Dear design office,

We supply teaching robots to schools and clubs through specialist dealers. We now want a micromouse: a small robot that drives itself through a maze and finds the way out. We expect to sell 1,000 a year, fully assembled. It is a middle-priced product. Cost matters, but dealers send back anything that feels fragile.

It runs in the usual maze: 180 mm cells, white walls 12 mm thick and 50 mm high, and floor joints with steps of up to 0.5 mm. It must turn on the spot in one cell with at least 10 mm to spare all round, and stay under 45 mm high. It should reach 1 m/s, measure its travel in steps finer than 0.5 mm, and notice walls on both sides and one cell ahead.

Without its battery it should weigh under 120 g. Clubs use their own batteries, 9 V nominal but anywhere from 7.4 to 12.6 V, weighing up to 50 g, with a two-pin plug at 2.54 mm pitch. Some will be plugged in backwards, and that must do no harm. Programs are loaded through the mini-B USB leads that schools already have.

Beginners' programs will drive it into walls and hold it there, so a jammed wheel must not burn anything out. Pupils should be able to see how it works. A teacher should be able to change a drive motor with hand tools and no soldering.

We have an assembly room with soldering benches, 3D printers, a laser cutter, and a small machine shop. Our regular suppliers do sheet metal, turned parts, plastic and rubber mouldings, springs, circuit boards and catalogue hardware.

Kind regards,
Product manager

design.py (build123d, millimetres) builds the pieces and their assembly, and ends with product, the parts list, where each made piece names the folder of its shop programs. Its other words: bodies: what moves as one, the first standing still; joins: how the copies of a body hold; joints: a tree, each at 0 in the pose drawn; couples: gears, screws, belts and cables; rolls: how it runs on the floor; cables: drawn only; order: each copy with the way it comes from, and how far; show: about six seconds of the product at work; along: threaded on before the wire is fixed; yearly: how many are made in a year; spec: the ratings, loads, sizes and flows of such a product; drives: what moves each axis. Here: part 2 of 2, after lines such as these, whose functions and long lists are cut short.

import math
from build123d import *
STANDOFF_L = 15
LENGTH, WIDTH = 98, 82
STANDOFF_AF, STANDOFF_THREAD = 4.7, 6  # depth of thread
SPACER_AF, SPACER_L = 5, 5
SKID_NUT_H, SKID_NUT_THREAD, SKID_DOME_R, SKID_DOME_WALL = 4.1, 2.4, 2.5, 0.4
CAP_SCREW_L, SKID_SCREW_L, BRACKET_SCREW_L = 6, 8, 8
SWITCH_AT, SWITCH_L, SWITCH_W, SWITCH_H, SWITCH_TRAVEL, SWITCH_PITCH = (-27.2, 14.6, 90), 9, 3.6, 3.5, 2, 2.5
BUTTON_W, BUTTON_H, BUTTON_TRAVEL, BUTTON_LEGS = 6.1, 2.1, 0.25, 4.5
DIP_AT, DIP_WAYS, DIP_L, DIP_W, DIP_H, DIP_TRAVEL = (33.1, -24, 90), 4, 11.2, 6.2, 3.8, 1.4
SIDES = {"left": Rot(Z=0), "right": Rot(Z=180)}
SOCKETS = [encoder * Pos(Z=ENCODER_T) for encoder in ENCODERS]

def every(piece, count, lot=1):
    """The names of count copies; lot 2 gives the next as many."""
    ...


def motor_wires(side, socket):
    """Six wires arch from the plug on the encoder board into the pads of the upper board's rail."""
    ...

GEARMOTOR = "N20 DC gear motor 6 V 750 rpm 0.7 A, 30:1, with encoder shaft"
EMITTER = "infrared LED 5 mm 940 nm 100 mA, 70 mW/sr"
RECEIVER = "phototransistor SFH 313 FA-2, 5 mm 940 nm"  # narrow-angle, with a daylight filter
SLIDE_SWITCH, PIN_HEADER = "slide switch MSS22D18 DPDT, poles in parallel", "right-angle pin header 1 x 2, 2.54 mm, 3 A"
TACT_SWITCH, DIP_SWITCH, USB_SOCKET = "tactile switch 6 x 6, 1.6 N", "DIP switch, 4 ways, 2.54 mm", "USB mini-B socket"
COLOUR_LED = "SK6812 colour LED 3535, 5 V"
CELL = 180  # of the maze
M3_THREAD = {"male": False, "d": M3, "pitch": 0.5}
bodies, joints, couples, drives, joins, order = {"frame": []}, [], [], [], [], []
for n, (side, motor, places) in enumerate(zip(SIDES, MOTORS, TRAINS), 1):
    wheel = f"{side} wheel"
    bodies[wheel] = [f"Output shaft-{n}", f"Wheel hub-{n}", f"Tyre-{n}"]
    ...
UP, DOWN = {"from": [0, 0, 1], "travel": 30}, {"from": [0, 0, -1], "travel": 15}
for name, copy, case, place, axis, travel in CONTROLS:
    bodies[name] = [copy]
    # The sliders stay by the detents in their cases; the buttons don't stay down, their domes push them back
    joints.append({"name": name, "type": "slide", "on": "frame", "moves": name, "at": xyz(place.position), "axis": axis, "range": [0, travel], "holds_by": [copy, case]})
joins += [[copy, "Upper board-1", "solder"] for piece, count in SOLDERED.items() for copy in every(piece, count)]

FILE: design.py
order += [
    {"group": "controller", "steps": [
        {"put": ["Upper board-1"]},
        *[{"put": [f"Status lamp-{n}", *every("Lamp leg", 4, n)], **UP} for n in (1, 2)],
        {"put": ["USB socket-1", "USB shell-1", *every("USB contact", 5)], **UP},
        *[{"put": [f"Button-{n}", f"Button cover-{n}", f"Button plunger-{n}", *every("Button leg", 4, n)], **UP} for n in (1, 2)],
        {"put": ["Mode switch-1", *every("Mode slider", 4), *every("Mode switch leg", 8)], **UP},
        {"put": ["Power switch-1", "Switch frame-1", "Switch slider-1", *every("Switch leg", 6)], **UP},
        {"put": ["Battery header-1", *every("Header pin", 2)], **UP},
        *[{"put": [f"Emitter-{n}", *every("Emitter lead", 2, n)], **UP} for n in (1, 2, 3)],  # soldered and trimmed while their pads lie open
        *[{"put": [f"Receiver-{n}", *every("Receiver lead", 2, n)], **DOWN} for n in (1, 2, 3)]]},
    {"put": ["Lower plate-1"]},
    {"put": ["@left motor"], **UP},
    {"put": ["@right motor"], **UP},
    {"put": every("Motor bracket", 2), **UP},
    {"put": every("Bracket nut", 4), **UP},
    {"put": every("Bracket screw", 4), **DOWN},
    {"put": every("Skid screw", 3), **UP},
    {"put": every("Skid spacer", 3), **DOWN},
    {"put": every("Skid nut", 3), **DOWN},
    {"put": every("Standoff", 6), **UP},
    {"put": every("Cap screw", 6), **DOWN},
    {"put": ["@controller"], **UP},
    {"put": every("Cap screw", 6, 2), **UP},
    {"put": every("Motor plug", 2), **UP},  # they already hang on the upper board by their soldered wires
]

product = {
    "name": "RoadRunner micromouse maze-solving robot",
    "yearly": 1000,
    "pieces": {
        "Lower plate": {"folder": "lower_plate", "material": "FR4", "finish": "#dc2f16 plastic"},
        "Upper board": {"folder": "upper_board", "material": "FR4", "finish": "#e23a1c plastic"},
        "Encoder board": {"folder": "encoder_board", "material": "FR4", "finish": "white plastic"},
        "Standoff": {"bought": f"brass hexagon standoff M3 x {STANDOFF_L}, tapped at both ends", "material": "brass", "finish": "brass", "grams": 1.6, "threads": [
            {**M3_THREAD, "from": [0, 0, 0], "to": [0, 0, STANDOFF_THREAD]},
            {**M3_THREAD, "from": [0, 0, STANDOFF_L], "to": [0, 0, STANDOFF_L - STANDOFF_THREAD]}]},
        "Skid spacer": {"bought": f"nylon hexagon spacer M3 x {SPACER_L}, tapped through", "material": "PA6", "finish": "#f1ead8 plastic", "grams": 0.1,
                        "threads": [{**M3_THREAD, "from": [0, 0, SPACER_L], "to": [0, 0, 0]}]},
        "Motor bracket": {"folder": "motor_bracket", "material": "ABS", "finish": "#efece2 plastic"},
        "Wheel hub": {"folder": "wheel_hub", "material": "ABS", "finish": "#faf8ee plastic"},
        "Tyre": {"folder": "tyre", "material": "silicone", "finish": "black rubber"},
        "Cap screw": {"bought": f"ISO4762 M3x{CAP_SCREW_L}", "finish": "blackened steel"},
        "Skid screw": {"bought": f"ISO7380 M3x{SKID_SCREW_L}", "finish": "blackened steel"},
        "Skid nut": {"bought": "low dome nut M3 with a drawn cap, nickel-plated", "material": "steel", "finish": "nickel", "grams": 0.5,
                     "threads": [{**M3_THREAD, "from": [0, 0, 0], "to": [0, 0, SKID_NUT_THREAD]}]},
        "Bracket screw": {"bought": f"ISO7045 M2x{BRACKET_SCREW_L}", "finish": "zinc steel"},
        "Bracket nut": {"bought": "ISO4032 M2", "finish": "zinc steel"},
        "Gearbox": {"bought": GEARMOTOR, "material": "brass", "finish": "brass", "grams": 2.7},
        "Motor can": {"bought": GEARMOTOR, "material": "steel", "finish": "zinc steel", "grams": 3.6},
        "Brush cap": {"bought": GEARMOTOR, "material": "PA6", "finish": "black plastic", "grams": 0.3},
        "Motor terminal": {"bought": GEARMOTOR, "material": "brass", "finish": "tin"},
        "Motor rotor": {"bought": GEARMOTOR, "material": "steel", "finish": "copper", "grams": 2.1},
        "First gear": {"bought": GEARMOTOR, "material": "steel", "finish": "blackened steel", "grams": 0.2},
        "Second gear": {"bought": GEARMOTOR, "material": "steel", "finish": "blackened steel", "grams": 0.2},
        "Third gear": {"bought": GEARMOTOR, "material": "steel", "finish": "blackened steel", "grams": 0.2},
        "Output shaft": {"bought": GEARMOTOR, "material": "steel", "finish": "steel", "grams": 0.8},
        "Encoder magnet": {"bought": "encoder magnet disc 9 x 2, 14 poles", "material": "bonded ferrite", "finish": "black plastic", "grams": 0.5},
        "Encoder socket": {"bought": "JST S6B-ZR socket, 6 ways, 1 A", "material": "PA6", "finish": "#f1ead8 plastic", "grams": 0.3},
        "Motor plug": {"bought": "JST ZHR-6 plug with six 26 AWG wires", "material": "PA6", "finish": "#faf8ee plastic", "grams": 0.6},
        "Emitter": {"bought": EMITTER, "material": "epoxy", "finish": "clear", "grams": 0.2},
        "Emitter lead": {"bought": EMITTER, "material": "copper", "finish": "tin", "grams": 0.04},
        "Receiver": {"bought": RECEIVER, "material": "epoxy", "finish": "black plastic", "grams": 0.2},
        "Receiver lead": {"bought": RECEIVER, "material": "copper", "finish": "tin", "grams": 0.04},
        "Battery header": {"bought": PIN_HEADER, "material": "PBT-GF30", "finish": "#b3161c plastic", "grams": 0.05},
        "Header pin": {"bought": PIN_HEADER, "material": "brass", "finish": "tin", "grams": 0.05},
        "Power switch": {"bought": SLIDE_SWITCH, "material": "PA6", "finish": "black plastic", "grams": 0.15},
        "Switch frame": {"bought": SLIDE_SWITCH, "material": "brass", "finish": "nickel", "grams": 0.08},
        "Switch slider": {"bought": SLIDE_SWITCH, "material": "PA6", "finish": "black plastic", "grams": 0.03},
        "Switch leg": {"bought": SLIDE_SWITCH, "material": "brass", "finish": "tin"},
        "Button": {"bought": TACT_SWITCH, "material": "PA6", "finish": "black plastic", "grams": 0.1},
        "Button cover": {"bought": TACT_SWITCH, "material": "stainless steel 304", "finish": "nickel", "grams": 0.07},
        "Button plunger": {"bought": TACT_SWITCH, "material": "PA6", "finish": "#96282a plastic", "grams": 0.02},
        "Button leg": {"bought": TACT_SWITCH, "material": "brass", "finish": "tin"},
        "Mode switch": {"bought": DIP_SWITCH, "material": "PA6", "finish": "black plastic", "grams": 0.35},
        "Mode slider": {"bought": DIP_SWITCH, "material": "PA6", "finish": "white plastic"},
        "Mode switch leg": {"bought": DIP_SWITCH, "material": "brass", "finish": "gold"},
        "USB socket": {"bought": USB_SOCKET, "material": "PA6", "finish": "black plastic", "grams": 0.15},
        "USB shell": {"bought": USB_SOCKET, "material": "brass", "finish": "nickel", "grams": 0.55},
        "USB contact": {"bought": USB_SOCKET, "material": "phosphor bronze", "finish": "tin"},
        "Status lamp": {"bought": COLOUR_LED, "material": "PA6", "finish": "white plastic", "grams": 0.04},
        "Lamp leg": {"bought": COLOUR_LED, "material": "copper", "finish": "tin"},
    },
    "bodies": bodies,
    "joins": joins,
    "joints": joints,
    "couples": couples,
    "drives": drives,
    "rolls": {"along": [0, -1, 0], "wheels": [["left wheel", "Tyre-1"], ["right wheel", "Tyre-2"]]},
    # Supply rails
    #   VM: 7.4 to 12.6 V from the battery header, through a resettable 1.5 A fuse, the 3 A diode bridge and a 3.6 A MOSFET; 1.4 A with both motors stalled at 6 V.
    #     The bridge returns nothing to the battery, so a 12 V suppressor diode takes the braking energy (0.2 J) and holds VM under the driver's 15 V
    #   5 V: about 0.15 A, from VM through a blocking diode and the low-drop LF50 (0.5 A), which holds it down to 5.5 V on VM; or from USB through a fuse and a diode
    # Loads
    #   each motor: one channel of the TB6612 (1 A, 3 A peak, brakes by shorting), PWM at 31 kHz held to a mean of 6 V; red and white wire, 0.7 A at stall.
    #     A resettable 0.2 A fuse in its lead trips at about 0.4 A if a wheel is held
    #   each encoder: 5 V on black, ground on blue; yellow and green through the 74HC14 to the controller
    #   emitters: one MOSFET each; receivers, battery divider and mode switch: analogue inputs; lamps and buttons: digital pins; all by tracks
    #   The power switch works the MOSFET's gate, and so cuts the drives
    "cables": [wire for side, socket in zip(SIDES.values(), SOCKETS) for wire in motor_wires(side, socket)],
    "order": order,
    "show": [
        {"move": {"mode 4": DIP_TRAVEL}, "seconds": 0.3},
        {"move": {"power switch": SWITCH_TRAVEL}, "seconds": 0.4},
        {"move": {"start button": BUTTON_TRAVEL}, "seconds": 0.2},
        {"move": {"start button": 0}, "seconds": 0.2},
        {"move": {"roll": CELL}, "seconds": 1.4},
        {"move": {"roll": 2 * CELL}, "seconds": 1.4},
        {"move": {"roll": 0}, "seconds": 2.4},
    ],
    "spec": {"size": [WIDTH, LENGTH, 38], "grams": 98, "volts": 9},
}
